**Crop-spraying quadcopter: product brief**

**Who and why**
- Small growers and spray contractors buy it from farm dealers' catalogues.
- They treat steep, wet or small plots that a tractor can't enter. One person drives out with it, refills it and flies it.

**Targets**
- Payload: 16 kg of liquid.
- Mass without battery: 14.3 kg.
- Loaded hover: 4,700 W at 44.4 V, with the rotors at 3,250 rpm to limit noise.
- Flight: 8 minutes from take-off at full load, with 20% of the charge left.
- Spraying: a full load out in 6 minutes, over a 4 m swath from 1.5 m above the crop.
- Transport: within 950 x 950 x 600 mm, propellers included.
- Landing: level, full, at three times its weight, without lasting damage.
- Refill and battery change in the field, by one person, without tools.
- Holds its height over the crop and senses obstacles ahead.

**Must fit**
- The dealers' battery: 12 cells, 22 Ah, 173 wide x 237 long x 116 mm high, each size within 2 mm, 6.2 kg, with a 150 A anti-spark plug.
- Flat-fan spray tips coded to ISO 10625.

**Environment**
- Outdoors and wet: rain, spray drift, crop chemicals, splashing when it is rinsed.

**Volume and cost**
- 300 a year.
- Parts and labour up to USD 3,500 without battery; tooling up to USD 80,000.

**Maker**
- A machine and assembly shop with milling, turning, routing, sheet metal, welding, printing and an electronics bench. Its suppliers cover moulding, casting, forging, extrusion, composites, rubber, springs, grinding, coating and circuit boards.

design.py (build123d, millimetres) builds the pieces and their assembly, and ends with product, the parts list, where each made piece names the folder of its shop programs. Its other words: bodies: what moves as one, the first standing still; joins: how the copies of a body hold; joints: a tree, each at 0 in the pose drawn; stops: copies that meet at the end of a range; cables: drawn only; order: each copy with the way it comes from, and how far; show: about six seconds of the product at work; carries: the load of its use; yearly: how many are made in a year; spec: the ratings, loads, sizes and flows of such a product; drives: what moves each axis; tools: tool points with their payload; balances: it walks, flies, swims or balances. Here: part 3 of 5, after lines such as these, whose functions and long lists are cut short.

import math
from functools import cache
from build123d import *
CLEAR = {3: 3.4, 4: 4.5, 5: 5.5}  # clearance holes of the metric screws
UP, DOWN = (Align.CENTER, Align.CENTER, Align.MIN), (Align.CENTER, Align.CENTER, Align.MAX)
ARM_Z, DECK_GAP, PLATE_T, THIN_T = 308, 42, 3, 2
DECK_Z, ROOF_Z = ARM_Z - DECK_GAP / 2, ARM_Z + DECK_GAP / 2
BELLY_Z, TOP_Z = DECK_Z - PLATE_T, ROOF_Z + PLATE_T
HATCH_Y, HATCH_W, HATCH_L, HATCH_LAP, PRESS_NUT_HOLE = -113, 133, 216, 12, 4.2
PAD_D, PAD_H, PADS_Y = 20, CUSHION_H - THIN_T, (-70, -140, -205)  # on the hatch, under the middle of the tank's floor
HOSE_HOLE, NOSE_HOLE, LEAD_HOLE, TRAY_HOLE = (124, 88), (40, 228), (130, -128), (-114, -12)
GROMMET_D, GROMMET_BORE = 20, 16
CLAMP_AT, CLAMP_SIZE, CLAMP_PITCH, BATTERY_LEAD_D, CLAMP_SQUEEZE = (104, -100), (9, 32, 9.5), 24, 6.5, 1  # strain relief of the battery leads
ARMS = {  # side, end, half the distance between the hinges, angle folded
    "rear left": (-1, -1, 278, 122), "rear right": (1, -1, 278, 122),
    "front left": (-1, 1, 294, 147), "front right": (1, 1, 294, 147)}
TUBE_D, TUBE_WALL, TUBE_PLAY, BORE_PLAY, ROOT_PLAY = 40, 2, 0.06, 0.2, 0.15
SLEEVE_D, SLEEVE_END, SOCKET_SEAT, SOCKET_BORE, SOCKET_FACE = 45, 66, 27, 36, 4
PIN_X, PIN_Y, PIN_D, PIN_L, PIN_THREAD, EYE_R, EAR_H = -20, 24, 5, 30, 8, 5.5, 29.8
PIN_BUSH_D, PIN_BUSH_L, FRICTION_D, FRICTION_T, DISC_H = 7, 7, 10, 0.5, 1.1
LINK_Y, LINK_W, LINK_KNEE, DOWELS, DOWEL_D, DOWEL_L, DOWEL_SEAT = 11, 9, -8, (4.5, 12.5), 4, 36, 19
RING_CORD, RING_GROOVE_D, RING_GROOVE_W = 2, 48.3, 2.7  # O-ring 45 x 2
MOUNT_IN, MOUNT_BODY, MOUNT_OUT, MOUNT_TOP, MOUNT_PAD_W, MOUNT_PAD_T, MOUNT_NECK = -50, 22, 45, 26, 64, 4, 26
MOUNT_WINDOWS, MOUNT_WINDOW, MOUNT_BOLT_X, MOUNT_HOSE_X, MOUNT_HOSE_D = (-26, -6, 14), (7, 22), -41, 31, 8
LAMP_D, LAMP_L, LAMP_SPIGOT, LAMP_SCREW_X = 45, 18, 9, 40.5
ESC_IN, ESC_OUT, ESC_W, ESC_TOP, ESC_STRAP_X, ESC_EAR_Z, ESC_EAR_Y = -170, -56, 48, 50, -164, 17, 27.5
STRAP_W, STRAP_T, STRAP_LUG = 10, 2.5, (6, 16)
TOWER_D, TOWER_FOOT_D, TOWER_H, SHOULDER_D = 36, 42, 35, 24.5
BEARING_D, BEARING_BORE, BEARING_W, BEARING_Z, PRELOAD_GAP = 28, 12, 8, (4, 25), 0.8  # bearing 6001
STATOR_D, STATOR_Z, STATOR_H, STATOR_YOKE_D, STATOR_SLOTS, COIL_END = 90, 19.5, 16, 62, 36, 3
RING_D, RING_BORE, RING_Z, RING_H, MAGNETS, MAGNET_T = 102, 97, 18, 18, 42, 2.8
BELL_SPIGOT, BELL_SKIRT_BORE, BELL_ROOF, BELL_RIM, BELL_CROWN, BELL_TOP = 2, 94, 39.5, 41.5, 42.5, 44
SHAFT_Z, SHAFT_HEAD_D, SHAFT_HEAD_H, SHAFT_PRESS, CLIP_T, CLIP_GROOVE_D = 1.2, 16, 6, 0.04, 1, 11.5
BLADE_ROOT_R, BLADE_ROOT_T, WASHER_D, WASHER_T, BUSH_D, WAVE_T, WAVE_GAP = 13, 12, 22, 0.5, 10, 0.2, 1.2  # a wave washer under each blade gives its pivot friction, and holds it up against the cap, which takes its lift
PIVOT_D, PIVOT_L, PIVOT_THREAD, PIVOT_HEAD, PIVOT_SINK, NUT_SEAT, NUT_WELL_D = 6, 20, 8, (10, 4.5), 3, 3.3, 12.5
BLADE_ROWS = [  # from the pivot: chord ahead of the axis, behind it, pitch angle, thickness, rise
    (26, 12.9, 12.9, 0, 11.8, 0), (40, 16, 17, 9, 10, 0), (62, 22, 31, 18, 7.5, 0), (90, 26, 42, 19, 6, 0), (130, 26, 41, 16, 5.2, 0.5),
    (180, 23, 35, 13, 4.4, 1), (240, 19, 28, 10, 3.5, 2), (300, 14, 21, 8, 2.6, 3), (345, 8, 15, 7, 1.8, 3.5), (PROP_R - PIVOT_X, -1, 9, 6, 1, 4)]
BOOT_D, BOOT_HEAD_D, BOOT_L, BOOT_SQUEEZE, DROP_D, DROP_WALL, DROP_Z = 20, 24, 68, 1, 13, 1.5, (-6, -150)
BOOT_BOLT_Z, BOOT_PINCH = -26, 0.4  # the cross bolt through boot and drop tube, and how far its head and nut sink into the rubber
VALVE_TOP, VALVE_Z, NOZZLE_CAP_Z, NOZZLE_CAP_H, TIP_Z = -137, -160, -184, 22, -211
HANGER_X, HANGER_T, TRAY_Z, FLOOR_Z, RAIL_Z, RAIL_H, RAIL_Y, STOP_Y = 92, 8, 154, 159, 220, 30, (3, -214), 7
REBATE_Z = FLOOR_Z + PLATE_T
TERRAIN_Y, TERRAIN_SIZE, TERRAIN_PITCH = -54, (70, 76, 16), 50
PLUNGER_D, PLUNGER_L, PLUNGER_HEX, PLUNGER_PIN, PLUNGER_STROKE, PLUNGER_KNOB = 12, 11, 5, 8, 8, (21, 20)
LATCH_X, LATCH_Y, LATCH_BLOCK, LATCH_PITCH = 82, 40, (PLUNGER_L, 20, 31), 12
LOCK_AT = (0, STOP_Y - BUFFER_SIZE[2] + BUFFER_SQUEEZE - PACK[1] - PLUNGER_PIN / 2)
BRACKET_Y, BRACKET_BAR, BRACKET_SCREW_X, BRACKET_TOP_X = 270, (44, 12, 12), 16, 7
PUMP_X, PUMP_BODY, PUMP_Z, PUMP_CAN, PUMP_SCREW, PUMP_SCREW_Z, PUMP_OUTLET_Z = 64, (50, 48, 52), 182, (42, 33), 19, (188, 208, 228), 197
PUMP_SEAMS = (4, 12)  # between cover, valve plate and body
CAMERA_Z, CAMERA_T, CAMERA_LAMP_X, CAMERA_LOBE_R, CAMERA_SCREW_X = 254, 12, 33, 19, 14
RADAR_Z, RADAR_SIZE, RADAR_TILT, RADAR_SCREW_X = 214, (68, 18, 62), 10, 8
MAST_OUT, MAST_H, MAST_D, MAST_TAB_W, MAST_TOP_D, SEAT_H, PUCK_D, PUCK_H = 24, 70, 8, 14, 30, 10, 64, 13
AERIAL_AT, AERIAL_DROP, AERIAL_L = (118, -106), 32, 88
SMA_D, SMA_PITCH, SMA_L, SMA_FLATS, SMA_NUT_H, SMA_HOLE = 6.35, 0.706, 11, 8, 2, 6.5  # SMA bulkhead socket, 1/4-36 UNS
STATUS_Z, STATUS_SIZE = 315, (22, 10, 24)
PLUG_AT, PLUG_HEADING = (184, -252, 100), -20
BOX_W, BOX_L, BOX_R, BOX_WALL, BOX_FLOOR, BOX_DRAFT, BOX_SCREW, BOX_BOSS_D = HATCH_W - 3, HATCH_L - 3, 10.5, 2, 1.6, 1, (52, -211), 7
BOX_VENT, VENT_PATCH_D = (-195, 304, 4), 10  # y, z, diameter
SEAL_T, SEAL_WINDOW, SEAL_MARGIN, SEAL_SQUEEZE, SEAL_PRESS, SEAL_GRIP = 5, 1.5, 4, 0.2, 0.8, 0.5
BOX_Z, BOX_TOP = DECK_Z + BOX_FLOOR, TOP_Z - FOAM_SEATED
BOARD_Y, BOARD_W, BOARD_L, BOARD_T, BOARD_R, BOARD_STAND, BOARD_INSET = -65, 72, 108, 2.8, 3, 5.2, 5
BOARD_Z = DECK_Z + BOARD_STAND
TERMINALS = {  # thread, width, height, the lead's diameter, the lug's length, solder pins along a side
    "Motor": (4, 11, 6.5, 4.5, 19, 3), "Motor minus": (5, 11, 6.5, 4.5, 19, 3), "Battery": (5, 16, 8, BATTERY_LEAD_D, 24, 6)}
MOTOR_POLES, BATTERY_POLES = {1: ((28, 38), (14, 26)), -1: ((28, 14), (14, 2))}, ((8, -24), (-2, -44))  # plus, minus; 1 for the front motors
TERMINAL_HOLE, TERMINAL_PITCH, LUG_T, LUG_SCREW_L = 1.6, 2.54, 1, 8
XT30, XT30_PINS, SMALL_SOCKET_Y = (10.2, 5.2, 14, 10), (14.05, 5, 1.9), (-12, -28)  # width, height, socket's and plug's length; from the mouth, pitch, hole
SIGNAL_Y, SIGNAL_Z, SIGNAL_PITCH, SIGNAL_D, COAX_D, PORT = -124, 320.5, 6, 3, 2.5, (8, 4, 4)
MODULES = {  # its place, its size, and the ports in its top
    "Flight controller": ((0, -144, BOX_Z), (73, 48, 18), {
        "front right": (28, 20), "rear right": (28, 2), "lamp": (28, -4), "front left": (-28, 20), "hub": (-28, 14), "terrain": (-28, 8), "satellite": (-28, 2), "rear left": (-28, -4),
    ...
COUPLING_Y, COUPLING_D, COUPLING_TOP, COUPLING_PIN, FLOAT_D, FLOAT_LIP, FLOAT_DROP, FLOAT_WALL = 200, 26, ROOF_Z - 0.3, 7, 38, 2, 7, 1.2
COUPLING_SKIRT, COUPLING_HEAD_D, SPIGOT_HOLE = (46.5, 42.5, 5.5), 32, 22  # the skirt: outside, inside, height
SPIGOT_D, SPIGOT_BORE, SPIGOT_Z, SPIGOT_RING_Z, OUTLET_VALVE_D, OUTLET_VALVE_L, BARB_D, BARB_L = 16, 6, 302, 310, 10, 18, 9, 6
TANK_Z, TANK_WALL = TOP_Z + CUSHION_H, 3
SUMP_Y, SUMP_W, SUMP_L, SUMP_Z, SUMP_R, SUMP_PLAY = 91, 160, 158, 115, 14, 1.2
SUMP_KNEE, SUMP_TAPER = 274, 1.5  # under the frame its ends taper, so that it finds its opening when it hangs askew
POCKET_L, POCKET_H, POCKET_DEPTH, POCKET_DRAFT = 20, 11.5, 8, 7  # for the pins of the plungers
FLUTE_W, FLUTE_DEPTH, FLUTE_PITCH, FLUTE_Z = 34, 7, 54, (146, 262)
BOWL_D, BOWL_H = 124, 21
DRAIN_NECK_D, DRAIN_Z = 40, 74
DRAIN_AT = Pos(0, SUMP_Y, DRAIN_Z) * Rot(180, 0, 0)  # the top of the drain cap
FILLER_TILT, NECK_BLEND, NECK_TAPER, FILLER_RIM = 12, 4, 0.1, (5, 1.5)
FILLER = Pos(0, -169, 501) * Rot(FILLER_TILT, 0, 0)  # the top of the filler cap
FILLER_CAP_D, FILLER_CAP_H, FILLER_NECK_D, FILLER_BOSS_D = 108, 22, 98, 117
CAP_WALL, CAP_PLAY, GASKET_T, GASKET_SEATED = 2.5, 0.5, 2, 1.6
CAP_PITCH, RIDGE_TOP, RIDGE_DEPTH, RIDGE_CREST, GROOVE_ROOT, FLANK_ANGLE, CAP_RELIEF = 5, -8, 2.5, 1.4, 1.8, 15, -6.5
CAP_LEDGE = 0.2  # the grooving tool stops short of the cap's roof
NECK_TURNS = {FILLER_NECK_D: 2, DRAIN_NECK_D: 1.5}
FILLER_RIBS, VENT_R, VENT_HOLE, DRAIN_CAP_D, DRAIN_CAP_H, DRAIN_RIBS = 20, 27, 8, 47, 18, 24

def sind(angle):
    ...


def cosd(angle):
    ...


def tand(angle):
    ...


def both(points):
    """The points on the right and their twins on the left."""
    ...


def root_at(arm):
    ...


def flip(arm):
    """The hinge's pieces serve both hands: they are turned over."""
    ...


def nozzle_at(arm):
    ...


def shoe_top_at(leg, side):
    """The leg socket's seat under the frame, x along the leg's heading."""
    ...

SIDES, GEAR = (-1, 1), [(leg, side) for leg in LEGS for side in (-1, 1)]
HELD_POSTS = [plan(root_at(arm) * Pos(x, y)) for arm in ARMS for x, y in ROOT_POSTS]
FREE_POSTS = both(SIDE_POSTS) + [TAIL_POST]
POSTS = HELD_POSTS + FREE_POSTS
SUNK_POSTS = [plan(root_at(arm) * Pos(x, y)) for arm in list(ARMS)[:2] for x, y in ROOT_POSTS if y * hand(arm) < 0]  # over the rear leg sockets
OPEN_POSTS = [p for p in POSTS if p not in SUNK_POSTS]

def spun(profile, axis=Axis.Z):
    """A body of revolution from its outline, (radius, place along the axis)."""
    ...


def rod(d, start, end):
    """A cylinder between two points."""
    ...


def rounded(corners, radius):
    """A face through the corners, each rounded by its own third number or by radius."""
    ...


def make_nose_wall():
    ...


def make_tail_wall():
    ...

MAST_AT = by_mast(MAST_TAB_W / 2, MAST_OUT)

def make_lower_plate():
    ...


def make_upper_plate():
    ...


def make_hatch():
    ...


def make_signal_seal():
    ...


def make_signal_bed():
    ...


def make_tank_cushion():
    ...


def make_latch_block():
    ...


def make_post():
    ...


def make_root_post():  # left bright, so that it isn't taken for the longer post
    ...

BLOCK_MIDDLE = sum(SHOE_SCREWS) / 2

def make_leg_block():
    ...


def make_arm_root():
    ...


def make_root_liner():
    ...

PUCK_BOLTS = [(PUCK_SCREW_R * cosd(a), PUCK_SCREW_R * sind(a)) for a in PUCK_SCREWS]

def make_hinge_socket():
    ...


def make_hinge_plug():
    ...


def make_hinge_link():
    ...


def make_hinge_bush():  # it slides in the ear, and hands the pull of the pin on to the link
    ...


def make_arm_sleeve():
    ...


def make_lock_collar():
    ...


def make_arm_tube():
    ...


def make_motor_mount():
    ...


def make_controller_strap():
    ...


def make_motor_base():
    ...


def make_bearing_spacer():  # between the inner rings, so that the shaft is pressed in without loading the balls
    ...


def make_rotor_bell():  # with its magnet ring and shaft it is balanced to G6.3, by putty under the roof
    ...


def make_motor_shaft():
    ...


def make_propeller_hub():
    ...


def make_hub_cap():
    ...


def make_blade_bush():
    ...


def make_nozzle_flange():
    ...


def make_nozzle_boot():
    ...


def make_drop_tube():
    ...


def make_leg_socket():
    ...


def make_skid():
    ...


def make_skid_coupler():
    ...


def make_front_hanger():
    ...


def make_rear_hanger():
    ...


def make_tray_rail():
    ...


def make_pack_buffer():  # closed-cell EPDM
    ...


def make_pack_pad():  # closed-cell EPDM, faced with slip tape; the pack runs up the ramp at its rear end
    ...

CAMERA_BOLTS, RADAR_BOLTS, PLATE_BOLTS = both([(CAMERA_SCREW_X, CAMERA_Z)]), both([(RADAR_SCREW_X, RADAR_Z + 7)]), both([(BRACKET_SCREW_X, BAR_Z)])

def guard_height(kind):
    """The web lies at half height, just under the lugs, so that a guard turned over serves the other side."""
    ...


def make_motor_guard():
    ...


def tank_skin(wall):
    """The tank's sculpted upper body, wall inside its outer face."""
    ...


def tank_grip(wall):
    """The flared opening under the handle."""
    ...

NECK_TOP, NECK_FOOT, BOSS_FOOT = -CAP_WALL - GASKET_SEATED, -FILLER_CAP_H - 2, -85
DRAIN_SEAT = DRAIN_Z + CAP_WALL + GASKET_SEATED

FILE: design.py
def filler_neck(wall):
    boss, neck = FILLER_BOSS_D / 2 - wall, FILLER_NECK_D / 2 - RIDGE_DEPTH - wall
    with BuildPart() as body:
        with BuildSketch(Plane.XZ):
            add(rounded([(0, BOSS_FOOT, 0), (boss + 4, BOSS_FOOT, 0), (boss, NECK_FOOT - wall, 5 - wall), (neck + NECK_TAPER, NECK_FOOT - wall, wall), (neck, NECK_TOP - wall, 0), (0, NECK_TOP - wall, 0)], 0))
        revolve(axis=Axis.Z)
    return FILLER * body.part


def latch_pocket(side, wall):
    """The pocket in the sump's side that a plunger's pin enters."""
    with BuildPart() as pocket:
        for depth in (-1, POCKET_DEPTH + wall):
            grow = wall - depth * tand(POCKET_DRAFT)
            with BuildSketch(Plane.YZ.offset(side * (SUMP_W / 2 - depth))):
                with Locations((LATCH_Y, ARM_Z)):
                    RectangleRounded(POCKET_L + 2 * grow, POCKET_H + 2 * grow, 4 + grow)
        loft()
        fillet(pocket.edges().group_by(Axis.X)[0 if side > 0 else -1], 1 + wall)
    return pocket.part


def sump(wall):
    """The well that hangs through the frame, with its flutes, its bowl and the drain's neck."""
    bowl_r = (BOWL_D ** 2 / 4 + BOWL_H ** 2) / (2 * BOWL_H)
    with BuildPart() as well:
        for z in (SUMP_Z + wall, SUMP_KNEE, TANK_Z + 30):
            with BuildSketch(Plane((0, SUMP_Y, z))):
                RectangleRounded(SUMP_W - 2 * wall, SUMP_L - 2 * (wall + max(SUMP_KNEE - z, 0) * tand(SUMP_TAPER)), SUMP_R - wall)
        loft(ruled=True)
        fillet(well.edges().group_by(Axis.Z)[0], 8 - wall)
        for side in SIDES:
            for y in (SUMP_Y - FLUTE_PITCH / 2, SUMP_Y + FLUTE_PITCH / 2):
                for depth, width in ((-1, FLUTE_W + 2), (FLUTE_DEPTH, FLUTE_W - 2 * FLUTE_DEPTH)):
                    with BuildSketch(Plane.YZ.offset(side * (SUMP_W / 2 - wall - depth))):
                        with Locations((y, sum(FLUTE_Z) / 2)):
                            RectangleRounded(width + 0.8 * wall, FLUTE_Z[1] - FLUTE_Z[0] + width - FLUTE_W + 0.8 * wall, width / 3)
                loft(mode=Mode.SUBTRACT)
            add(latch_pocket(side, wall), mode=Mode.SUBTRACT)
        with BuildSketch(Plane.XZ) as bowl:
            with Locations((0, SUMP_Z - BOWL_H + bowl_r - 3)):
                Circle(bowl_r - wall)
            with Locations((0, DRAIN_SEAT + wall)):
                Rectangle(DRAIN_NECK_D - 2 * (RIDGE_DEPTH + wall), SUMP_Z - DRAIN_SEAT, align=(Align.CENTER, Align.MIN))
            with Locations((0, DRAIN_Z)):
                Rectangle(SUMP_W, SUMP_Z + wall + 0.5 - DRAIN_Z, align=(Align.MIN, Align.MIN), mode=Mode.INTERSECT)
            if wall:
                fillet(bowl.vertices().sort_by_distance((DRAIN_NECK_D / 2 - wall, SUMP_Z - BOWL_H))[0], wall)
        add(Pos(0, SUMP_Y, 0) * revolve(axis=Axis.Z, mode=Mode.PRIVATE))
        if wall:  # the melt rounds the well's mouth
            for rise, spread in ((0.35 * wall, 0), (2.35 * wall, 2 * wall)):
                with BuildSketch(Plane((0, SUMP_Y, TANK_Z + rise))):
                    RectangleRounded(SUMP_W + 2 * (spread - wall), SUMP_L + 2 * (spread - wall), SUMP_R + spread - wall)
            loft()
    return well.part


@cache
def tank_body(wall):
    """The tank as a solid, wall inside its outer face."""
    with BuildPart() as body:
        add(tank_skin(wall))
        add(tank_grip(wall), mode=Mode.SUBTRACT)
        add(filler_neck(wall))
        seam = [e for e in body.edges(Select.NEW) if e.center().Z > TANK_Z + 50]
        fillet(seam, NECK_BLEND + wall)
        add(sump(wall))
    return body.part


def groove_z():
    """Where a cap's groove lies, so that it meets the neck's ridge on the flank away from the gasket."""
    return RIDGE_TOP + (GROOVE_ROOT - RIDGE_CREST) / 2 + CAP_PLAY * tand(FLANK_ANGLE) - 0.05


def coarse_thread(d, male):
    """A neck's ridge or a cap's groove, wound in half turns that end on the tank's parting line."""
    crest, width = (d / 2, RIDGE_CREST) if male else (d / 2 + CAP_PLAY, GROOVE_ROOT)
    z, depth = RIDGE_TOP if male else groove_z(), RIDGE_DEPTH + 0.4
    foot = width / 2 + depth * tand(FLANK_ANGLE)
    with BuildPart() as half:
        with BuildLine():
            Helix(CAP_PITCH, CAP_PITCH / 2, crest, (0, 0, z))
        with BuildSketch(Plane.XZ), Locations((crest, z)):
            Polygon((-depth, -foot), (0, -width / 2), (0, width / 2), (-depth, foot), align=None)
        sweep(is_frenet=True)
    turns = range(-round(2 * NECK_TURNS[d]), 0) if male else range(-7, 1)
    return [Pos(0, 0, k * CAP_PITCH / 2) * Rot(0, 0, 90 + 180 * k) * half.part for k in turns]


@cache
def tank_outside():
    with BuildPart() as outside:
        add(tank_body(0))
        for place, d in ((FILLER, FILLER_NECK_D), (DRAIN_AT, DRAIN_NECK_D)):
            for half in coarse_thread(d, True):
                add(place * half)
    return outside.part


FILLER_MOUTH, DRAIN_MOUTH = (d - 2 * (RIDGE_DEPTH + TANK_WALL) + 1 for d in (FILLER_NECK_D, DRAIN_NECK_D))


def make_tank():
    with BuildPart() as tank:
        add(tank_outside())
        add(tank_body(TANK_WALL), mode=Mode.SUBTRACT)
        add(FILLER * rod(FILLER_MOUTH, (0, 0, 0), (0, 0, NECK_FOOT - 2 * TANK_WALL)), mode=Mode.SUBTRACT)
        add(rod(DRAIN_MOUTH, (0, SUMP_Y, DRAIN_Z), (0, SUMP_Y, SUMP_Z)), mode=Mode.SUBTRACT)
        add(rod(SPIGOT_D, (0, COUPLING_Y, TANK_Z - 5), (0, COUPLING_Y, TANK_Z + 10)), mode=Mode.SUBTRACT)
    return tank.part


def cap_bore(thread):
    return thread - 2 * (RIDGE_DEPTH - CAP_PLAY)


def cap_relief(thread):
    return thread / 2 + CAP_PLAY + 0.1


def cap_mouth(thread, height):
    """The chamfer that leads the thread in."""
    bore, relief = cap_bore(thread) / 2, cap_relief(thread)
    return [(relief, -height), (bore, relief - bore - height)]


def cap_core(thread, height):
    """The room in a cap as it leaves the mould."""
    bore = cap_bore(thread) / 2 - 0.1
    return spun([(0, -CAP_WALL), (bore - (height - CAP_WALL) * tand(0.6), -CAP_WALL), (bore, -height), (0, -height)])


def cap_blank(outer, thread, height, ribs, rib, rib_r):
    """A screw cap as moulded, with its top at z = 0 and round ribs that stand rib proud."""
    core = outer / 2 - rib
    with BuildPart() as cap:
        add(spun([(0, 0), (core - height * tand(0.6), 0), (core, -height), (0, -height)]))
        fillet(cap.edges().group_by(Axis.Z)[-1], CAP_WALL)
        with PolarLocations(outer / 2 - rib_r, ribs), Locations((0, 0, -height)):
            Cone(rib_r, rib_r - (height - CAP_WALL) * tand(0.8), height - CAP_WALL, align=UP)
        add(cap_core(thread, height), mode=Mode.SUBTRACT)
    return cap.part


def threaded(blank, thread, height):  # the thread is too deep to strip off a core, and is cut on the lathe
    bore, relief = cap_bore(thread) / 2, cap_relief(thread)
    with BuildPart() as cap:
        add(blank)
        add(spun([(bore - 1, -height), *cap_mouth(thread, height), (bore, CAP_RELIEF), (relief, CAP_RELIEF), (relief, -CAP_WALL - CAP_LEDGE), (bore - 1, -CAP_WALL - CAP_LEDGE)]), mode=Mode.SUBTRACT)
        for half in coarse_thread(thread, False):
            add(half, mode=Mode.SUBTRACT)
    return cap.part


def filler_blank():
    with BuildPart() as cap:
        add(cap_blank(FILLER_CAP_D, FILLER_NECK_D, FILLER_CAP_H, FILLER_RIBS, 2.2, 2.4))
        outer, (width, height) = FILLER_NECK_D / 2 - 0.5, FILLER_RIM
        add(spun([(outer, 0), (outer - height, height), (outer - width + height, height), (outer - width, 0)]))
        with Locations((VENT_R, 0, 0)):
            Hole(VENT_HOLE / 2)
    return cap.part


def make_filler_cap():
    return threaded(filler_blank(), FILLER_NECK_D, FILLER_CAP_H)


STRAINER_PEG = 8, 6


def drain_blank():
    with BuildPart() as cap:
        add(cap_blank(DRAIN_CAP_D, DRAIN_NECK_D, DRAIN_CAP_H, DRAIN_RIBS, 1, 2))
        d, h = STRAINER_PEG
        add(spun([(d / 2 - 2, -CAP_WALL), (d / 2, -CAP_WALL), (d / 2 - 0.06, -CAP_WALL - h), (d / 2 - 1.9, -CAP_WALL - h)]))
    return cap.part


def make_drain_cap():
    return threaded(drain_blank(), DRAIN_NECK_D, DRAIN_CAP_H)


def make_gasket(outer, bore):
    with BuildPart() as gasket:
        with BuildSketch():
            Circle(outer / 2)
            Circle(bore / 2, mode=Mode.SUBTRACT)
        extrude(amount=GASKET_T)
    return gasket.part


def make_filler_gasket():
    return make_gasket(2 * cap_relief(FILLER_NECK_D) - 0.4, FILLER_MOUTH - 4)


def make_drain_gasket():
    return make_gasket(2 * cap_relief(DRAIN_NECK_D) - 0.4, DRAIN_MOUTH - 4)


SPIGOT_NECK, SPIGOT_TOP, SPIGOT_GROOVE = TANK_Z + 5, TANK_Z + 22, (13.6, 2.1)  # O-ring 13 x 1.5
SPIGOT = [(SPIGOT_D / 2 - 1.5, SPIGOT_Z), (SPIGOT_D / 2 - 0.05, SPIGOT_Z + 4), (SPIGOT_D / 2 - 0.05, SPIGOT_RING_Z - SPIGOT_GROOVE[1] / 2), (SPIGOT_GROOVE[0] / 2, SPIGOT_RING_Z - SPIGOT_GROOVE[1] / 2),
          (SPIGOT_GROOVE[0] / 2, SPIGOT_RING_Z + SPIGOT_GROOVE[1] / 2), (SPIGOT_D / 2 - 0.05, SPIGOT_RING_Z + SPIGOT_GROOVE[1] / 2), (SPIGOT_D / 2 - 0.05, TANK_Z - 3), (COUPLING_D / 2, TANK_Z - 3),
          (COUPLING_D / 2, TANK_Z), (SPIGOT_D / 2, TANK_Z), (SPIGOT_D / 2, SPIGOT_NECK)]
BARB = [(BARB_D / 2, SPIGOT_NECK), (BARB_D / 2, SPIGOT_TOP - BARB_L), (BARB_D / 2 + 0.6, SPIGOT_TOP - BARB_L), (BARB_D / 2 - 0.3, SPIGOT_TOP)]  # for a 12 x 9 hose
SPIGOT_INSIDE = [(SPIGOT_BORE / 2, SPIGOT_TOP), (SPIGOT_BORE / 2, SPIGOT_Z + OUTLET_VALVE_L), (OUTLET_VALVE_D / 2, SPIGOT_Z + OUTLET_VALVE_L), (OUTLET_VALVE_D / 2, SPIGOT_Z)]


def make_tank_spigot():  # hot-tool welded into the tank's floor with the pick-up hose on its barb
    with BuildPart() as spigot:
        add(spun(SPIGOT + BARB + SPIGOT_INSIDE))
    return spigot.part

# ---------------------------------------------------------------- bought parts

KEYS = {"ISO4762": {3: 2.5, 4: 3, 5: 4}, "ISO7380": {3: 2, 4: 2.5, 5: 3}, "ISO10642": {3: 2, 4: 2.5}}


@cache
def make_screw(standard, d, length):
    r = d / 2
    head = {"ISO4762": [(r, 0), (0.75 * d + 0.5, 0), (0.75 * d + 0.5, 0.9 * d), (0.65 * d + 0.5, d), (0, d)],
            "ISO7380": [(r, 0), (0.95 * d, 0), (0.95 * d, 0.08 * d), (0.75 * d, 0.36 * d), (0.5 * d, 0.55 * d), (0, 0.55 * d)],
            "ISO10642": [(r, -0.62 * d), (1.12 * d, 0), (0, 0)]}[standard]
    with BuildPart() as screw:
        add(spun([(0, -length), (0.38 * d, -length), (r, 0.12 * d - length), *head]))
        with BuildSketch(Plane.XY.offset(head[-1][1])):
            RegularPolygon(KEYS[standard][d] / 2, 6, major_radius=False)
        extrude(amount=-0.4 * d, mode=Mode.SUBTRACT)
    return screw.part


@cache
def make_lug_screw(d):  # a pan head on its captive conical spring washer, as that sits
    washer, head = d / 4, 0.62 * d
    with BuildPart() as screw:
        add(spun([(0, washer - LUG_SCREW_L), (d / 2, washer - LUG_SCREW_L), (d / 2, 0), (d, 0), (d, washer), (0.95 * d, washer), (0.95 * d, washer + head / 2), (0.6 * d, washer + head), (0, washer + head)]))
        with BuildSketch(Plane.XY.offset(washer + head)):
            RegularPolygon(0.35 * d, 6, major_radius=False)
        extrude(amount=-0.4 * d, mode=Mode.SUBTRACT)
    return screw.part


@cache
def make_nut(d):
    flats, body, height = {3: (5.5, 2.4, 4), 4: (7, 3.2, 5), 5: (8, 4.7, 6.2)}[d]
    with BuildPart() as nut:
        with BuildSketch():
            RegularPolygon(flats / 2, 6, major_radius=False)
        extrude(amount=body)
        Cylinder(0.45 * flats, height, align=UP)
        Hole(d / 2)
    return nut.part


def make_press_nut():
    with BuildPart() as nut:
        Cylinder(PRESS_NUT_HOLE / 2 + 0.02, 1.5, align=UP)
        Cylinder(2.8, 1.5, align=DOWN)
        Hole(3 / 2)
    return nut.part


def make_ring(outer, bore, height):
    with BuildPart() as ring:
        Cylinder(outer / 2, height, align=UP)
        Hole(bore / 2)
    return ring.part


def make_vent_patch():  # it lets the barometers breathe
    with BuildPart() as patch:
        Cylinder(VENT_PATCH_D / 2, 0.3, align=UP)
    return patch.part


def make_o_ring(bore, cord):
    with BuildPart() as ring:
        Torus((bore + cord) / 2, cord / 2)
    return ring.part


def make_dowel():
    with BuildPart() as dowel:
        Cylinder(DOWEL_D / 2, DOWEL_L, align=UP)
        chamfer(dowel.edges().filter_by(GeomType.CIRCLE), 0.4)
    return dowel.part


def make_shoulder_screw(d, length, thread, thread_l, head):
    r, h = head[0] / 2, head[1]
    with BuildPart() as pin:
        add(spun([(0, -length - thread_l), (thread / 2, -length - thread_l), (thread / 2, -length), (d / 2 - 0.01, -length), (d / 2 - 0.01, 0), (r, 0), (r, h - 0.5), (r - 0.5, h), (0, h)]))
        with BuildSketch(Plane.XY.offset(h)):
            RegularPolygon(d / 4, 6, major_radius=False)
        extrude(amount=-2.5, mode=Mode.SUBTRACT)
    return pin.part


def make_disc_springs():  # two nested discs, as they sit under their nut
    with BuildPart() as discs:
        add(spun([(FRICTION_D / 2, 0), (FRICTION_D / 2, 1), (PIN_D / 2 + 0.1, DISC_H), (PIN_D / 2 + 0.1, DISC_H - 1)]))
    return discs.part


def make_wave_washer(outer, bore, thickness, gap):
    """A washer with three waves, as it sits in its gap."""
    rims = [Edge.make_spline([(d / 2 * cosd(a), d / 2 * sind(a), (gap - thickness) * (1 + cosd(3 * a)) / 2) for a in range(0, 360, 15)], periodic=True, parameters=list(range(25)))
            for d in (outer, bore)]
    with BuildPart() as washer:
        add(Solid.extrude(Face.make_surface_from_curves(*rims), (0, 0, thickness)))
    return washer.part


PLUNGER_BACK = -PLUNGER_L - PLUNGER_HEX


def make_plunger():  # its nose at z = 0
    with BuildPart() as body:
        Cylinder(PLUNGER_D / 2, PLUNGER_L, align=DOWN)
        with BuildSketch(Plane.XY.offset(-PLUNGER_L)):
            RegularPolygon(7, 6, major_radius=False)
        extrude(amount=-PLUNGER_HEX)
        CounterBoreHole(2.1, PLUNGER_PIN / 2 + 0.03, 5 + PLUNGER_STROKE, -PLUNGER_BACK)
    return body.part


def make_plunger_pin():
    r, (knob, length) = PLUNGER_PIN / 2, PLUNGER_KNOB
    end = PLUNGER_BACK - length
    with BuildPart() as pin:
        add(spun([(0, PLUNGER_STROKE), (r - 0.8, PLUNGER_STROKE), (r, PLUNGER_STROKE - 0.8), (r, -5), (2, -5), (2, PLUNGER_BACK), (6.5, PLUNGER_BACK), (6.5, end + 9),
                  (knob / 2, end + 6), (knob / 2, end + 1.5), (knob / 2 - 1.5, end), (0, end)]))
    return pin.part


def make_clip():
    with BuildPart() as clip:
        add(make_ring(16, CLIP_GROOVE_D, CLIP_T))
        with BuildSketch():
            Polygon((0, -0.5), (9, -1.5), (9, 1.5), (0, 0.5), align=None)
        extrude(amount=CLIP_T, mode=Mode.SUBTRACT)
    return clip.part


def make_stator():
    with BuildPart() as stator:
        with BuildSketch():
            Circle(STATOR_YOKE_D / 2)
            with PolarLocations(STATOR_D / 2 - 1, STATOR_SLOTS):
                Rectangle(1.8, 6)
            with PolarLocations((STATOR_YOKE_D + STATOR_D) / 4 - 1, STATOR_SLOTS):
                Rectangle((STATOR_D - STATOR_YOKE_D) / 2, 2.6)
            Circle(TOWER_D / 2, mode=Mode.SUBTRACT)
        extrude(amount=STATOR_H)
        with Locations((0, 0, STATOR_H / 2)), PolarLocations((STATOR_YOKE_D + STATOR_D) / 4 - 0.5, STATOR_SLOTS):
            Box((STATOR_D - STATOR_YOKE_D) / 2 - 3, 5, STATOR_H + 2 * COIL_END)
    return stator.part


def make_magnet_ring():
    with BuildPart() as ring:
        add(make_ring(RING_D, RING_BORE, RING_H))
        with BuildSketch():
            with PolarLocations(RING_BORE / 2 - MAGNET_T, MAGNETS):
                Rectangle(MAGNET_T + 0.5, 5.6, align=(Align.MIN, Align.CENTER))
        extrude(amount=RING_H - BELL_SPIGOT - 0.2)
    return ring.part


def make_blade(turn):
    """A folding blade along x; turn is 1 for a rotor that runs anticlockwise, seen from above."""
    sections = []
    for k, (x, ahead, behind, angle, thick, rise) in enumerate(BLADE_ROWS):
        chord, points, round_root = ahead + behind, [], max(1 - k / 2, 0)
        for i in range(17):
            s, lift = (1 + math.cos(i * math.pi / 8)) / 2, math.sin(i * math.pi / 8)
            y, z = ahead - s * chord, lift * thick / 2 * (round_root + (1 - round_root) * (1.35 - s)) + (1 - round_root) * 0.12 * chord * s * (1 - s)
            points.append(Vector(x, turn * (y * cosd(angle) - z * sind(angle)), rise + y * sind(angle) + z * cosd(angle)))
        sections.append(Wire([Edge.make_spline(points, parameters=list(range(17)))]))
    with BuildPart() as blade:
        with BuildSketch():
            Circle(BLADE_ROOT_R)
            Rectangle(BLADE_ROWS[0][0] + 2, 2 * BLADE_ROOT_R, align=(Align.MIN, Align.CENTER))
            Circle(BUSH_D / 2 + 0.03, mode=Mode.SUBTRACT)
        extrude(amount=BLADE_ROOT_T / 2, both=True)
        add(Solid.make_loft(sections))
    return blade.part


def make_speed_controller():
    with BuildPart() as box:
        with BuildSketch(Plane.XZ):
            Polygon((ESC_IN, 17), (ESC_OUT - 16, 17), (ESC_OUT - 16, 28), (ESC_OUT, 28), (ESC_OUT, 38), (ESC_IN, 38), align=None)
        extrude(amount=ESC_W / 2, both=True)
        with BuildSketch(Plane.XZ):
            Polygon((ESC_IN + 5, 38), (ESC_OUT, 38), (ESC_OUT, ESC_TOP - 6), (ESC_OUT - 8, ESC_TOP), (ESC_IN + 18, ESC_TOP), (ESC_IN + 7, ESC_TOP - 6), align=None)
        extrude(amount=ESC_W / 2 - 2, both=True)
        with Locations((0, 0, ESC_TOP)), GridLocations(0, 4, 1, 10):
            Box(-3 * ESC_IN, 1.8, 10, mode=Mode.SUBTRACT)
        with Locations((ESC_STRAP_X, 0, ESC_EAR_Z)):
            Box(STRAP_W + 2, 2 * ESC_EAR_Y + 8, 9, align=UP)
        add(rod(TUBE_D, (ESC_IN - 1, 0, 0), (0, 0, 0)), mode=Mode.SUBTRACT)
        for y in (-ESC_EAR_Y, ESC_EAR_Y):
            add(rod(3, (ESC_STRAP_X, y, 10), (ESC_STRAP_X, y, ESC_EAR_Z + 9)), mode=Mode.SUBTRACT)
    return box.part


def make_arm_lamp():
    with BuildPart() as lamp:
        add(spun([(0, -LAMP_SPIGOT), (TUBE_D / 2 - 0.05, -LAMP_SPIGOT), (TUBE_D / 2 - 0.05, 0), (LAMP_D / 2, 0), (LAMP_D / 2, LAMP_L - 4), (LAMP_D / 2 - 4, LAMP_L), (11, LAMP_L), (9, LAMP_L - 2), (0, LAMP_L - 1)], Axis.X))
        with BuildSketch(Plane.YZ.offset(4)):
            with PolarLocations(LAMP_D / 2, 12, 15):
                Circle(2.5)
        extrude(amount=LAMP_L, mode=Mode.SUBTRACT)
        for side in SIDES:
            add(rod(3, (LAMP_SCREW_X - MOUNT_OUT, side * 12, 0), (LAMP_SCREW_X - MOUNT_OUT, side * TUBE_D, 0)), mode=Mode.SUBTRACT)
    return lamp.part


NOZZLE_NECK = NOZZLE_CAP_Z - 12


def make_nozzle_body():
    with BuildPart() as body:
        add(spun([(0, DROP_Z[1]), (DROP_D / 2, DROP_Z[1]), (DROP_D / 2, VALVE_TOP), (9.5, VALVE_TOP), (9.5, VALVE_TOP - 9), (8.5, VALVE_TOP - 10), (8.5, NOZZLE_NECK), (0, NOZZLE_NECK)]))
        with Locations((0, 12, VALVE_TOP - 4.5)):
            Box(9, 9, 8)
        add(Pos(0, 0, VALVE_Z) * spun([(0, 0), (9, 0), (9, 11), (14, 12), (14, 25), (12, 27), (7.5, 27), (7.5, 37), (6, 39), (0, 39)], Axis.X))
        with Locations(Plane.YZ.offset(19)), Locations((0, VALVE_Z)), PolarLocations(14.5, 6):
            Box(4, 3, 12)
        add(rod(9, (0, 0, VALVE_Z), (-16, 0, VALVE_Z + 8)))
        add(rod(5, (0, 0, NOZZLE_NECK), (0, 0, VALVE_Z)), mode=Mode.SUBTRACT)
    return body.part


def make_nozzle_cap():
    low = NOZZLE_CAP_Z - NOZZLE_CAP_H
    with BuildPart() as cap:
        add(spun([(8.5, NOZZLE_CAP_Z), (13, NOZZLE_CAP_Z), (15, NOZZLE_CAP_Z - 2), (15, low + 7), (12.5, low + 5), (11.5, low), (6, low), (6, NOZZLE_NECK - 2), (8.5, NOZZLE_NECK - 2)]))
        with Locations([(0, side * 14.5, NOZZLE_CAP_Z - 11) for side in SIDES]):
            Box(5, 7, 17)
        with Locations((0, 0, NOZZLE_CAP_Z - 8.5)), PolarLocations(15, 8, 22.5):
            Box(2, 2, 12)
    return cap.part


def make_nozzle_tip():
    with BuildPart() as tip:
        add(spun([(1, NOZZLE_NECK), (8, NOZZLE_NECK), (8, NOZZLE_NECK - 2), (5.9, NOZZLE_NECK - 2), (5.9, TIP_Z + 2), (4, TIP_Z), (0.5, TIP_Z)]))
        with Locations((0, 0, TIP_Z)):
            Box(12, 1.2, 3, mode=Mode.SUBTRACT)
    return tip.part


def make_pump(side):
    """Its origin lies under the middle of the face that the plate holds; the outlet is on that side."""
    w, d, h = PUMP_BODY
    with BuildPart() as pump:
        with Locations((0, -d / 2, 0)):
            Box(w, d, h, align=UP)
            fillet(pump.edges().filter_by(Axis.Y), 4)
            Box(w - 16, d - 14, 15, align=DOWN)
        add(Pos(0, -d / 2, h) * spun([(0, 0), (PUMP_CAN[0] / 2 + 1, 0), (PUMP_CAN[0] / 2 + 1, 8), (PUMP_CAN[0] / 2, 9), (PUMP_CAN[0] / 2, PUMP_CAN[1] - 2), (PUMP_CAN[0] / 2 - 2, PUMP_CAN[1]), (0, PUMP_CAN[1])]))
        for y in PUMP_SEAMS:
            with BuildSketch(Plane.XZ.offset(y)), Locations((0, h / 2)):
                Rectangle(w + 2, h - 8)
                Rectangle(w - 1.2, h, mode=Mode.SUBTRACT)
            extrude(amount=0.8, mode=Mode.SUBTRACT)
        heads = [(side * PUMP_SCREW, z - PUMP_Z) for z in PUMP_SCREW_Z] + [(0, 3.5), (0, h - 3.5)]
        with BuildSketch(Plane.XZ):
            with Locations((0, 37), (0, 16)):
                SlotOverall(22, 15)
            with Locations(heads):
                Circle(2.7)
                RegularPolygon(1.25, 6, major_radius=False, mode=Mode.SUBTRACT)
        extrude(amount=-3)
        with BuildSketch(Plane.XZ.offset(-3)):
            with Locations(*both([(5, 37)]), (0, 16)):
                Circle(4.5)
        extrude(amount=-1.5)
        with Locations([(side * w / 2, -y, h / 2) for y in (8, 16, 40)]):
            Box(3, 2, h - 10)
        for z in PUMP_SCREW_Z:
            add(rod(3, (-side * PUMP_SCREW, 0, z - PUMP_Z), (-side * PUMP_SCREW, -9, z - PUMP_Z)), mode=Mode.SUBTRACT)
        add(rod(15, (0, -d / 2 + 4, PUMP_OUTLET_Z - PUMP_Z), (side * (w / 2 + 4), -d / 2 + 4, PUMP_OUTLET_Z - PUMP_Z)))
        add(rod(10, (side * (w / 2 - 4), -d / 2 + 4, PUMP_OUTLET_Z - PUMP_Z), (side * w, -d / 2 + 4, PUMP_OUTLET_Z - PUMP_Z)), mode=Mode.SUBTRACT)
        add(rod(10, (0, -d / 2, -15), (0, -d / 2, -7)), mode=Mode.SUBTRACT)
    return pump.part


def make_pump_fitting():
    with BuildPart() as fitting:
        with BuildSketch():
            RegularPolygon(7, 6, major_radius=False)
        extrude(amount=13)
        add(spun([(0, -6), (5, -6), (5, 13), (5.5, 13), (5.5, 15), (7, 15), (7, 16.5), (0, 16.5)]))
        Hole(2.5)
    return fitting.part


def push_fit(d, start, end):
    """A push fitting's barrel with its release collar at end."""
    length = (Vector(end) - Vector(start)).length
    return Plane(start, z_dir=Vector(end) - Vector(start)).location * spun([(0, 0), (d / 2 - 1, 0), (d / 2, 3), (d / 2, length - 4), (d / 2 - 1.5, length - 4), (d / 2 - 1.5, length - 2), (d / 2, length - 2), (d / 2, length), (0, length)])


def make_hose_y():
    with BuildPart() as fitting:
        add(push_fit(15, (0, 0, 2), (0, 0, -19)))
        for x in (-6, 6):
            add(push_fit(11.5, (x, 0, -2), (x, 0, 19)))
    return fitting.part


def make_hose_union():
    with BuildPart() as fitting:
        for z in (-16, 16):
            add(push_fit(11.5, (0, 0, 0), (0, 0, z)))
    return fitting.part


COUPLING_FOOT, COUPLING_OUTLET_X = BELLY_Z - FLOAT_DROP - 20, 6.4


def make_tank_coupling():
    r, low, lip, head = COUPLING_D / 2, BELLY_Z - FLOAT_DROP, DECK_Z + FLOAT_LIP + 0.5, COUPLING_HEAD_D / 2
    outer, inner, high = COUPLING_SKIRT[0] / 2, COUPLING_SKIRT[1] / 2, DECK_Z + COUPLING_SKIRT[2]
    with BuildPart() as coupling:
        add(spun([(0, low - 6), (r - 1, low - 6), (r, low - 4), (r, lip), (inner, lip), (inner, DECK_Z), (outer, DECK_Z), (outer, high), (r, high),
                  (r, COUPLING_TOP - 6), (head, COUPLING_TOP - 3), (head, COUPLING_TOP), (SPIGOT_D / 2 + 3.5, COUPLING_TOP),
                  (SPIGOT_D / 2 + 0.05, COUPLING_TOP - 4), (SPIGOT_D / 2 + 0.05, SPIGOT_Z - 3), (1.25, SPIGOT_Z - 3), (1.25, SPIGOT_Z + COUPLING_PIN), (0, SPIGOT_Z + COUPLING_PIN)]))
        for x in (-COUPLING_OUTLET_X, COUPLING_OUTLET_X):
            add(push_fit(13, (x, 0, low - 4), (x, 0, COUPLING_FOOT)))
    return coupling.part


def make_coupling_ring():
    r, b, top, floor = FLOAT_D / 2, COUPLING_D / 2 - 0.2, PLATE_T + FLOAT_LIP, FLOAT_WALL - FLOAT_DROP
    with BuildPart() as ring:
        add(spun([(b, -FLOAT_DROP), (r, -FLOAT_DROP), (r, -1.5), (r + 2, -1.5), (r + 2, 0), (r, 0), (r, PLATE_T), (r + 0.8, PLATE_T), (r - 0.5, top),
                  (r - FLOAT_WALL, top), (r - FLOAT_WALL, floor), (b + FLOAT_WALL, floor), (b + FLOAT_WALL, top), (b, top)]))
    return ring.part


def make_outlet_valve():
    crest, root = OUTLET_VALVE_D / 2 + 0.04, OUTLET_VALVE_D / 2 - 0.3
    barbs = [corner for z in (9, 12, 15) for corner in ((root, z), (crest, z), (crest, z + 0.5))]
    with BuildPart() as valve:
        add(spun([(3.5, 0), (crest, 0), (crest, 7), *barbs, (root, OUTLET_VALVE_L), (3.5, OUTLET_VALVE_L)]))
    return valve.part


def make_strainer():  # it hangs on the pick-up hose, and the drain cap's peg centres it
    with BuildPart() as strainer:
        d, h = STRAINER_PEG
        add(spun([(0, h + 1), (d / 2 + 0.3, h + 1), (d / 2 + 0.3, 1.5), (d / 2 + 1.8, 0), (12, 0), (12, 26), (BARB_D / 2, 28),
                  (BARB_D / 2, 34), (BARB_D / 2 + 0.6, 34), (BARB_D / 2 - 0.3, 40), (3, 40), (3, h + 3), (0, h + 3)]))
    return strainer.part


def make_vent():
    with BuildPart() as vent:
        add(spun([(1, -8), (VENT_HOLE / 2 - 1, -8), (VENT_HOLE / 2 + 0.4, -CAP_WALL - 0.6), (VENT_HOLE / 2 + 0.4, -CAP_WALL), (VENT_HOLE / 2 - 0.05, -CAP_WALL), (VENT_HOLE / 2 - 0.05, 0), (11, 0), (10, 2), (1, 3)]))
        with BuildSketch():
            with Locations((0, 13)):
                SlotOverall(16, 7, rotation=90)
        extrude(amount=1.5)
    return vent.part


def make_grommet(hole, bore, panel=PLATE_T):
    with BuildPart() as grommet:
        r, b = hole / 2, bore / 2
        add(spun([(b, -1.5), (r + 1.5, -1.5), (r + 1.5, 0), (r, 0), (r, panel), (r + 0.7, panel), (r - 0.5, panel + 2), (b, panel + 2)]))
    return grommet.part


def make_lead_clamp():
    with BuildPart() as clamp:
        Box(*CLAMP_SIZE, align=DOWN)
        fillet(clamp.edges().filter_by(Axis.Z), 3)
        with BuildSketch(Plane.YZ):
            RectangleRounded(2 * BATTERY_LEAD_D, 2 * (BATTERY_LEAD_D - CLAMP_SQUEEZE), 2.5)
        extrude(amount=CLAMP_SIZE[0], both=True, mode=Mode.SUBTRACT)
        with GridLocations(0, CLAMP_PITCH, 1, 2):
            Hole(3 / 2)
    return clamp.part


def make_tank_pad():
    with BuildPart() as pad:
        Cone(0.42 * PAD_D, PAD_D / 2, PAD_H, align=DOWN)
    return pad.part


def make_case(size, radius=4):
    """A cased module standing on z = 0."""
    with BuildPart() as case:
        Box(*size, align=UP)
        fillet(case.edges().filter_by(Axis.Z), radius)
        chamfer(case.edges().group_by(Axis.Z)[-1], 1.5)
    return case.part


def port_nose(grip=0):
    """The keyed end of a signal plug, below z = 0."""
    w, d = PORT[0] / 2 - 0.5 + grip, PORT[1] / 2 - 0.5
    with BuildPart() as nose:
        with BuildSketch():
            Polygon((-w, -d), (w, -d), (w, 0), (w - d, d), (-w, d), align=None)
        extrude(amount=-PORT[2])
    return nose.part


def make_module(name):
    _, size, ports = MODULES[name]
    with BuildPart() as module:
        add(make_case(size))
        for x, y in ports.values():
            add(Pos(x, y, size[2]) * port_nose(), mode=Mode.SUBTRACT)
    return module.part


def make_signal_plug():
    with BuildPart() as plug:
        Box(*PORT, align=UP)
        add(port_nose(0.02))
    return plug.part


def make_terrain_radar():
    with BuildPart() as radar:
        add(make_case(TERRAIN_SIZE, 6))
        with Locations(Rot(180, 0, 0)), GridLocations(TERRAIN_PITCH, TERRAIN_PITCH, 2, 2):
            Hole(3 / 2, 8)
    return radar.part


def make_obstacle_radar():
    with BuildPart() as radar:
        with Locations((0, 0, 7)):
            Box(2 * RADAR_SCREW_X + 10, 12, 14, align=(Align.CENTER, Align.MIN, Align.CENTER))
        add(Pos(0, 5, 3) * Rot(RADAR_TILT - 90, 0, 0) * Pos(0, RADAR_SIZE[2] / 2, 0) * make_case((RADAR_SIZE[0], RADAR_SIZE[2], RADAR_SIZE[1]), 6))
        for x, _ in RADAR_BOLTS:
            add(rod(3, (x, 0, 7), (x, 8, 7)), mode=Mode.SUBTRACT)
    return radar.part


def make_camera():
    with BuildPart() as camera:
        with BuildSketch():
            SlotCenterToCenter(2 * CAMERA_LAMP_X, 24)
            with Locations(both([(CAMERA_SCREW_X, 0)])):
                Circle(CLEAR[3] / 2, mode=Mode.SUBTRACT)
        extrude(amount=CAMERA_T)
        with Locations([(x, 0, CAMERA_T) for x in (-CAMERA_LAMP_X, 0, CAMERA_LAMP_X)]):
            Cone(6, 5.5, THIN_T + 2, align=UP)
    return camera.part


def make_satellite_antenna():
    with BuildPart() as puck:
        Cylinder(PUCK_D / 2, PUCK_H, align=UP)
        fillet(puck.edges().filter_by(GeomType.CIRCLE), PUCK_H / 2 - 1)
        with Locations([Pos(x, y, 0) * Rot(180, 0, 0) for x, y in PUCK_BOLTS]):
            Hole(3 / 2, 6)
    return puck.part


SMA_IN = SMA_L - PLATE_T - SMA_NUT_H  # in the aerial


def make_aerial():
    with BuildPart() as aerial:
        Cylinder(4.5, AERIAL_DROP + 4 - SMA_NUT_H, align=DOWN)
        add(Pos(0, 0, SMA_NUT_H - AERIAL_DROP) * Rot(0, 0, -90) * spun([(0, 0), (3.8, 0), (3, AERIAL_L - 2), (1.5, AERIAL_L), (0, AERIAL_L)], Axis.X))
        Hole(SMA_D / 2, SMA_IN + 1)
    return aerial.part


def make_aerial_nut():
    with BuildPart() as nut:
        with BuildSketch():
            RegularPolygon(SMA_FLATS / 2, 6, major_radius=False)
            Circle(SMA_D / 2, mode=Mode.SUBTRACT)
        extrude(amount=SMA_NUT_H)
    return nut.part


def make_aerial_socket():  # its lead leaves toward -x
    with BuildPart() as socket:
        with BuildSketch():
            RegularPolygon(SMA_FLATS / 2, 6, major_radius=False)
        extrude(amount=SMA_NUT_H)
        Cylinder(SMA_D / 2, SMA_L, align=DOWN)
        Box(6, 6, 9, align=UP)
        add(rod(4, (0, 0, 6), (-9, 0, 6)))
    return socket.part


def make_status_lamp():
    w, d, h = STATUS_SIZE
    with BuildPart() as lamp:
        add(make_case((w, h, d), 2))
        with Locations((0, 0, d)):
            Cone(3, 2, 1.5, align=UP)
            with GridLocations(w - 7, h - 7, 2, 2):
                Cylinder(1.5, 0.6, align=UP)
    return lamp.part


def make_battery_plug():
    with BuildPart() as plug:
        with BuildSketch(Plane.XY.offset(-21)):
            RectangleRounded(34, 16, 4)
            with Locations(both([(9, 0)])):
                Circle(3.5, mode=Mode.SUBTRACT)
        extrude(amount=-22)
    return plug.part


def make_plug_boot():
    with BuildPart() as boot:
        for z, w, d in ((-21, 32, 15), (-7, 20, 12), (0, 18, 11)):
            with BuildSketch(Plane.XY.offset(z)):
                RectangleRounded(w, d, 4)
        loft(ruled=True)
    return boot.part


def make_small_socket():  # its mouth at x = 0
    w, h, length, _ = XT30
    with BuildPart() as socket:
        Box(length, w, h, align=(Align.MAX, Align.CENTER, Align.MIN))
        add(plug_nose(), mode=Mode.SUBTRACT)
    return socket.part


def plug_nose(grip=0):
    """The keyed end of a plug."""
    w, h = XT30[0] / 2 - 1 + grip, XT30[1] - 1
    with BuildPart() as nose:
        with BuildSketch(Plane.YZ):
            Polygon((-w, 1), (w - h / 4, 1), (w, 1 + h / 4), (w, 0.75 * h), (w - h / 4, h), (-w, h), align=None)
        extrude(amount=-6)
    return nose.part


def make_small_plug():
    w, h, _, length = XT30
    with BuildPart() as plug:
        Box(length, w, h, align=(Align.MIN, Align.CENTER, Align.MIN))
        add(plug_nose(0.02))
    return plug.part


def make_terminal(kind):
    d, width, height, *_ = TERMINALS[kind]
    with BuildPart() as terminal:
        Box(width, width, height, align=UP)
        Hole(d / 2)
    return terminal.part


def make_lug(kind):
    d, _, _, lead, length, _ = TERMINALS[kind]
    r = lead / 2 + 0.5
    with BuildPart() as lug:
        with BuildSketch():
            Circle(d)
            Rectangle(length - 4, lead - 1, align=(Align.MIN, Align.CENTER))
            Circle(CLEAR[d] / 2, mode=Mode.SUBTRACT)
        extrude(amount=LUG_T)
        add(rod(2 * r - 0.2, (length - 11, 0, r), (length, 0, r)))
    return lug.part


# ---------------------------------------------------------------- places

OVER, TO_NOSE, TO_TAIL = Rot(180, 0, 0), Rot(-90, 0, 0), Rot(90, 0, 0)
BLADES = [(arm, k) for arm in ARMS for k in (0, 1)]
PLATE_FACE = BRACKET_Y + PLATE_T
BOARD_AT = Pos(0, BOARD_Y, BOARD_Z)
POLES = {  # the terminals on the board, x along the lead
    **{kind: [Pos(side * MOTOR_POLES[end][k][0], MOTOR_POLES[end][k][1], BOARD_T) * Rot(0, 0, 90 - 90 * side) for side, end, *_ in ARMS.values()] for k, kind in enumerate(("Motor", "Motor minus"))},
    "Battery": [Pos(x, y, BOARD_T) for x, y in BATTERY_POLES]}
LUGS = {kind: [BOARD_AT * seat * Pos(0, 0, TERMINALS[kind][2]) for seat in seats] for kind, seats in POLES.items()}
SMALL_SOCKETS = [Pos(side * BOARD_W / 2, SMALL_SOCKET_Y[row], BOARD_T) * Rot(0, 0, 90 - 90 * side) for side, row in ((-1, 0), (1, 0), (-1, 1))]
PORTS = {(name, port): Pos(at) * Pos(x, y, size[2]) for name, (at, size, ports) in MODULES.items() for port, (x, y) in ports.items()}
PLUNGERS = {"left tank latch": Pos(-LATCH_X, LATCH_Y, ARM_Z) * Rot(0, 90, 0), "right tank latch": Pos(LATCH_X, LATCH_Y, ARM_Z) * Rot(0, -90, 0)}
CATCH_AT = Pos(*LOCK_AT, REBATE_Z)
SEAT_AT = Pos(*MAST_AT, DECK_Z + MAST_H - SEAT_H)
GROMMETS = [*both([HOSE_HOLE, NOSE_HOLE]), LEAD_HOLE, TRAY_HOLE]
BATTERY_PLUG_AT = Pos(PLUG_AT) * Rot(0, 0, PLUG_HEADING)
UNION = Pos(36, 0, -66) * Rot(0, 38, 0)


def pump_at(side):
    return Pos(side * PUMP_X, BRACKET_Y, PUMP_Z)


def pump_ports(side):
    """The inlet and the outlet, z pointing out."""
    w, d, _ = PUMP_BODY
    return pump_at(side) * Pos(0, -d / 2, -15) * OVER, pump_at(side) * Pos(side * (w / 2 + 4), 4 - d / 2, PUMP_OUTLET_Z - PUMP_Z) * Rot(0, 90 * side, 0)


def hose_y_at(side):
    return Plane((side * 146, 108, 243), x_dir=(0, 1, 0), z_dir=(-side * 0.6, 0, 0.8)).location


def box_side(side, inset):
    """A face of the box's side wall, with y and z as its own x and y."""
    return Pos(side * (BOX_W / 2 - inset), 0, BOX_TOP) * Rot(0, side * BOX_DRAFT, 0) * Pos(0, 0, -BOX_TOP) * Plane.YZ.location


def seal_at(side):
    return box_side(side, BOX_WALL) * Pos(0, 0, -SEAL_T * (side > 0))


def rail_at(side):
    """Its countersinks face the pack."""
    return Plane((side * HANGER_X, sum(RAIL_Y) / 2, RAIL_Z), x_dir=(0, 1, 0), z_dir=(-side, 0, 0)).location


def guard_at(kind, side):
    return BOARD_AT * Pos(0, 0, BOARD_T + guard_height(kind) / 2) * Rot(0, 90 - 90 * side, 0)


def boot_bolt_at(arm):
    """The middle of a boot's cross bolt, z pointing away from the body while the arm is folded."""
    return nozzle_at(arm) * Pos(0, 0, BOOT_BOLT_Z) * flip(arm) * TO_TAIL


def hinge_at(arm):
    """The middle of the hinge pin, z toward its head."""
    return root_at(arm) * flip(arm) * Pos(PIN_X, PIN_Y, 0)


def outward(side):
    return Rot(0, 90 * side, 0)


if __name__ == "__main__":
    post, root, socket, plug, link = make_post(), make_arm_root(), make_hinge_socket(), make_hinge_plug(), make_hinge_link()
    sleeve, collar, tube, mount, strap = make_arm_sleeve(), make_lock_collar(), make_arm_tube(), make_motor_mount(), make_controller_strap()
    base, spacer, bell, shaft, stator, magnets = make_motor_base(), make_bearing_spacer(), make_rotor_bell(), make_motor_shaft(), make_stator(), make_magnet_ring()
    inner_ring, outer_ring = make_ring(17.1, BEARING_BORE, BEARING_W), make_ring(BEARING_D, 17.7, BEARING_W)
    clip, preload_washer = make_clip(), make_wave_washer(27, 21, 0.3, PRELOAD_GAP)
    hub, hub_cap, blade_bush, blades = make_propeller_hub(), make_hub_cap(), make_blade_bush(), {turn: make_blade(turn) for turn in SIDES}
    washer, wave_washer, pivot = make_ring(WASHER_D, BUSH_D + 0.2, WASHER_T), make_wave_washer(WASHER_D, BUSH_D + 0.5, WAVE_T, WAVE_GAP), make_shoulder_screw(PIVOT_D, PIVOT_L, 5, PIVOT_THREAD, PIVOT_HEAD)
    controller, lamp, dowel, collar_ring, liner = make_speed_controller(), make_arm_lamp(), make_dowel(), make_o_ring(SLEEVE_D, RING_CORD), make_root_liner()
    pin, pin_bush, discs, friction_washer = make_shoulder_screw(PIN_D, PIN_L, 4, PIN_THREAD, (9, 4)), make_hinge_bush(), make_disc_springs(), make_ring(FRICTION_D, PIN_D + 0.2, FRICTION_T)
    flange, boot, drop, valve, nozzle_cap, tip = make_nozzle_flange(), make_nozzle_boot(), make_drop_tube(), make_nozzle_body(), make_nozzle_cap(), make_nozzle_tip()
    shoe, leg_block, skid, coupler, rail = make_leg_socket(), make_leg_block(), make_skid(), make_skid_coupler(), make_tray_rail()
    front_hanger, rear_hanger, grommet, pad, aerial = make_front_hanger(), make_rear_hanger(), make_grommet(GROMMET_D, GROMMET_BORE), make_tank_pad(), make_aerial()
    fitting, hose_y, union, aerial_socket, aerial_nut = make_pump_fitting(), make_hose_y(), make_hose_union(), make_aerial_socket(), make_aerial_nut()

    terminals, lugs = {kind: make_terminal(kind) for kind in TERMINALS}, {kind: make_lug(kind) for kind in TERMINALS}
    small_socket, small_plug, signal_plug, signal_seal = make_small_socket(), make_small_plug(), make_signal_plug(), make_signal_seal()
    cushion, latch_block, plunger, plunger_pin = make_tank_cushion(), make_latch_block(), make_plunger(), make_plunger_pin()
    root_post, signal_bed, motor_guard, pack_pad, pack_buffer = make_root_post(), make_signal_bed(), make_motor_guard(), make_pack_pad(), make_pack_buffer()
    press_nut, hose_bush = make_press_nut(), make_grommet(MOUNT_HOSE_D, 6.4)
    cap_screw, button, sunk = (lambda d, length, kind=kind: make_screw(kind, d, length) for kind in KEYS)
    assembly = Compound(children=[
        Pos(0, 0, BELLY_Z) * make_lower_plate(),  # Lower plate-1
        Pos(0, 0, ROOF_Z) * make_upper_plate(),  # Upper plate-1
        Pos(0, 0, TOP_Z) * make_hatch(),  # Hatch-1
        Location() * make_nose_wall(),  # Nose wall-1
        Location() * make_tail_wall(),  # Tail wall-1
        *[root_at(arm) * root for arm in ARMS],  # Arm root
        *[root_at(arm) * liner for arm in ARMS],  # Root liner
        *[Pos(x, y, DECK_Z) * root_post for x, y in HELD_POSTS],  # Root post
        *[Pos(x, y, DECK_Z) * post for x, y in FREE_POSTS],  # Post
        *[shoe_top_at(leg, side) * Pos(BLOCK_MIDDLE, 0, PLATE_T) * Rot(0, 0, 90 + 90 * side) * leg_block for leg, side in GEAR],  # Leg block
        *[Pos(x, y, TOP_Z) * button(3, 10) for x, y in POSTS],  # Upper deck screw
        *[Pos(x, y, BELLY_Z) * OVER * button(3, 10) for x, y in OPEN_POSTS],  # Lower deck screw
        *[Pos(x, y, BELLY_Z) * OVER * sunk(3, 10) for x, y in SUNK_POSTS],  # Sunk deck screw
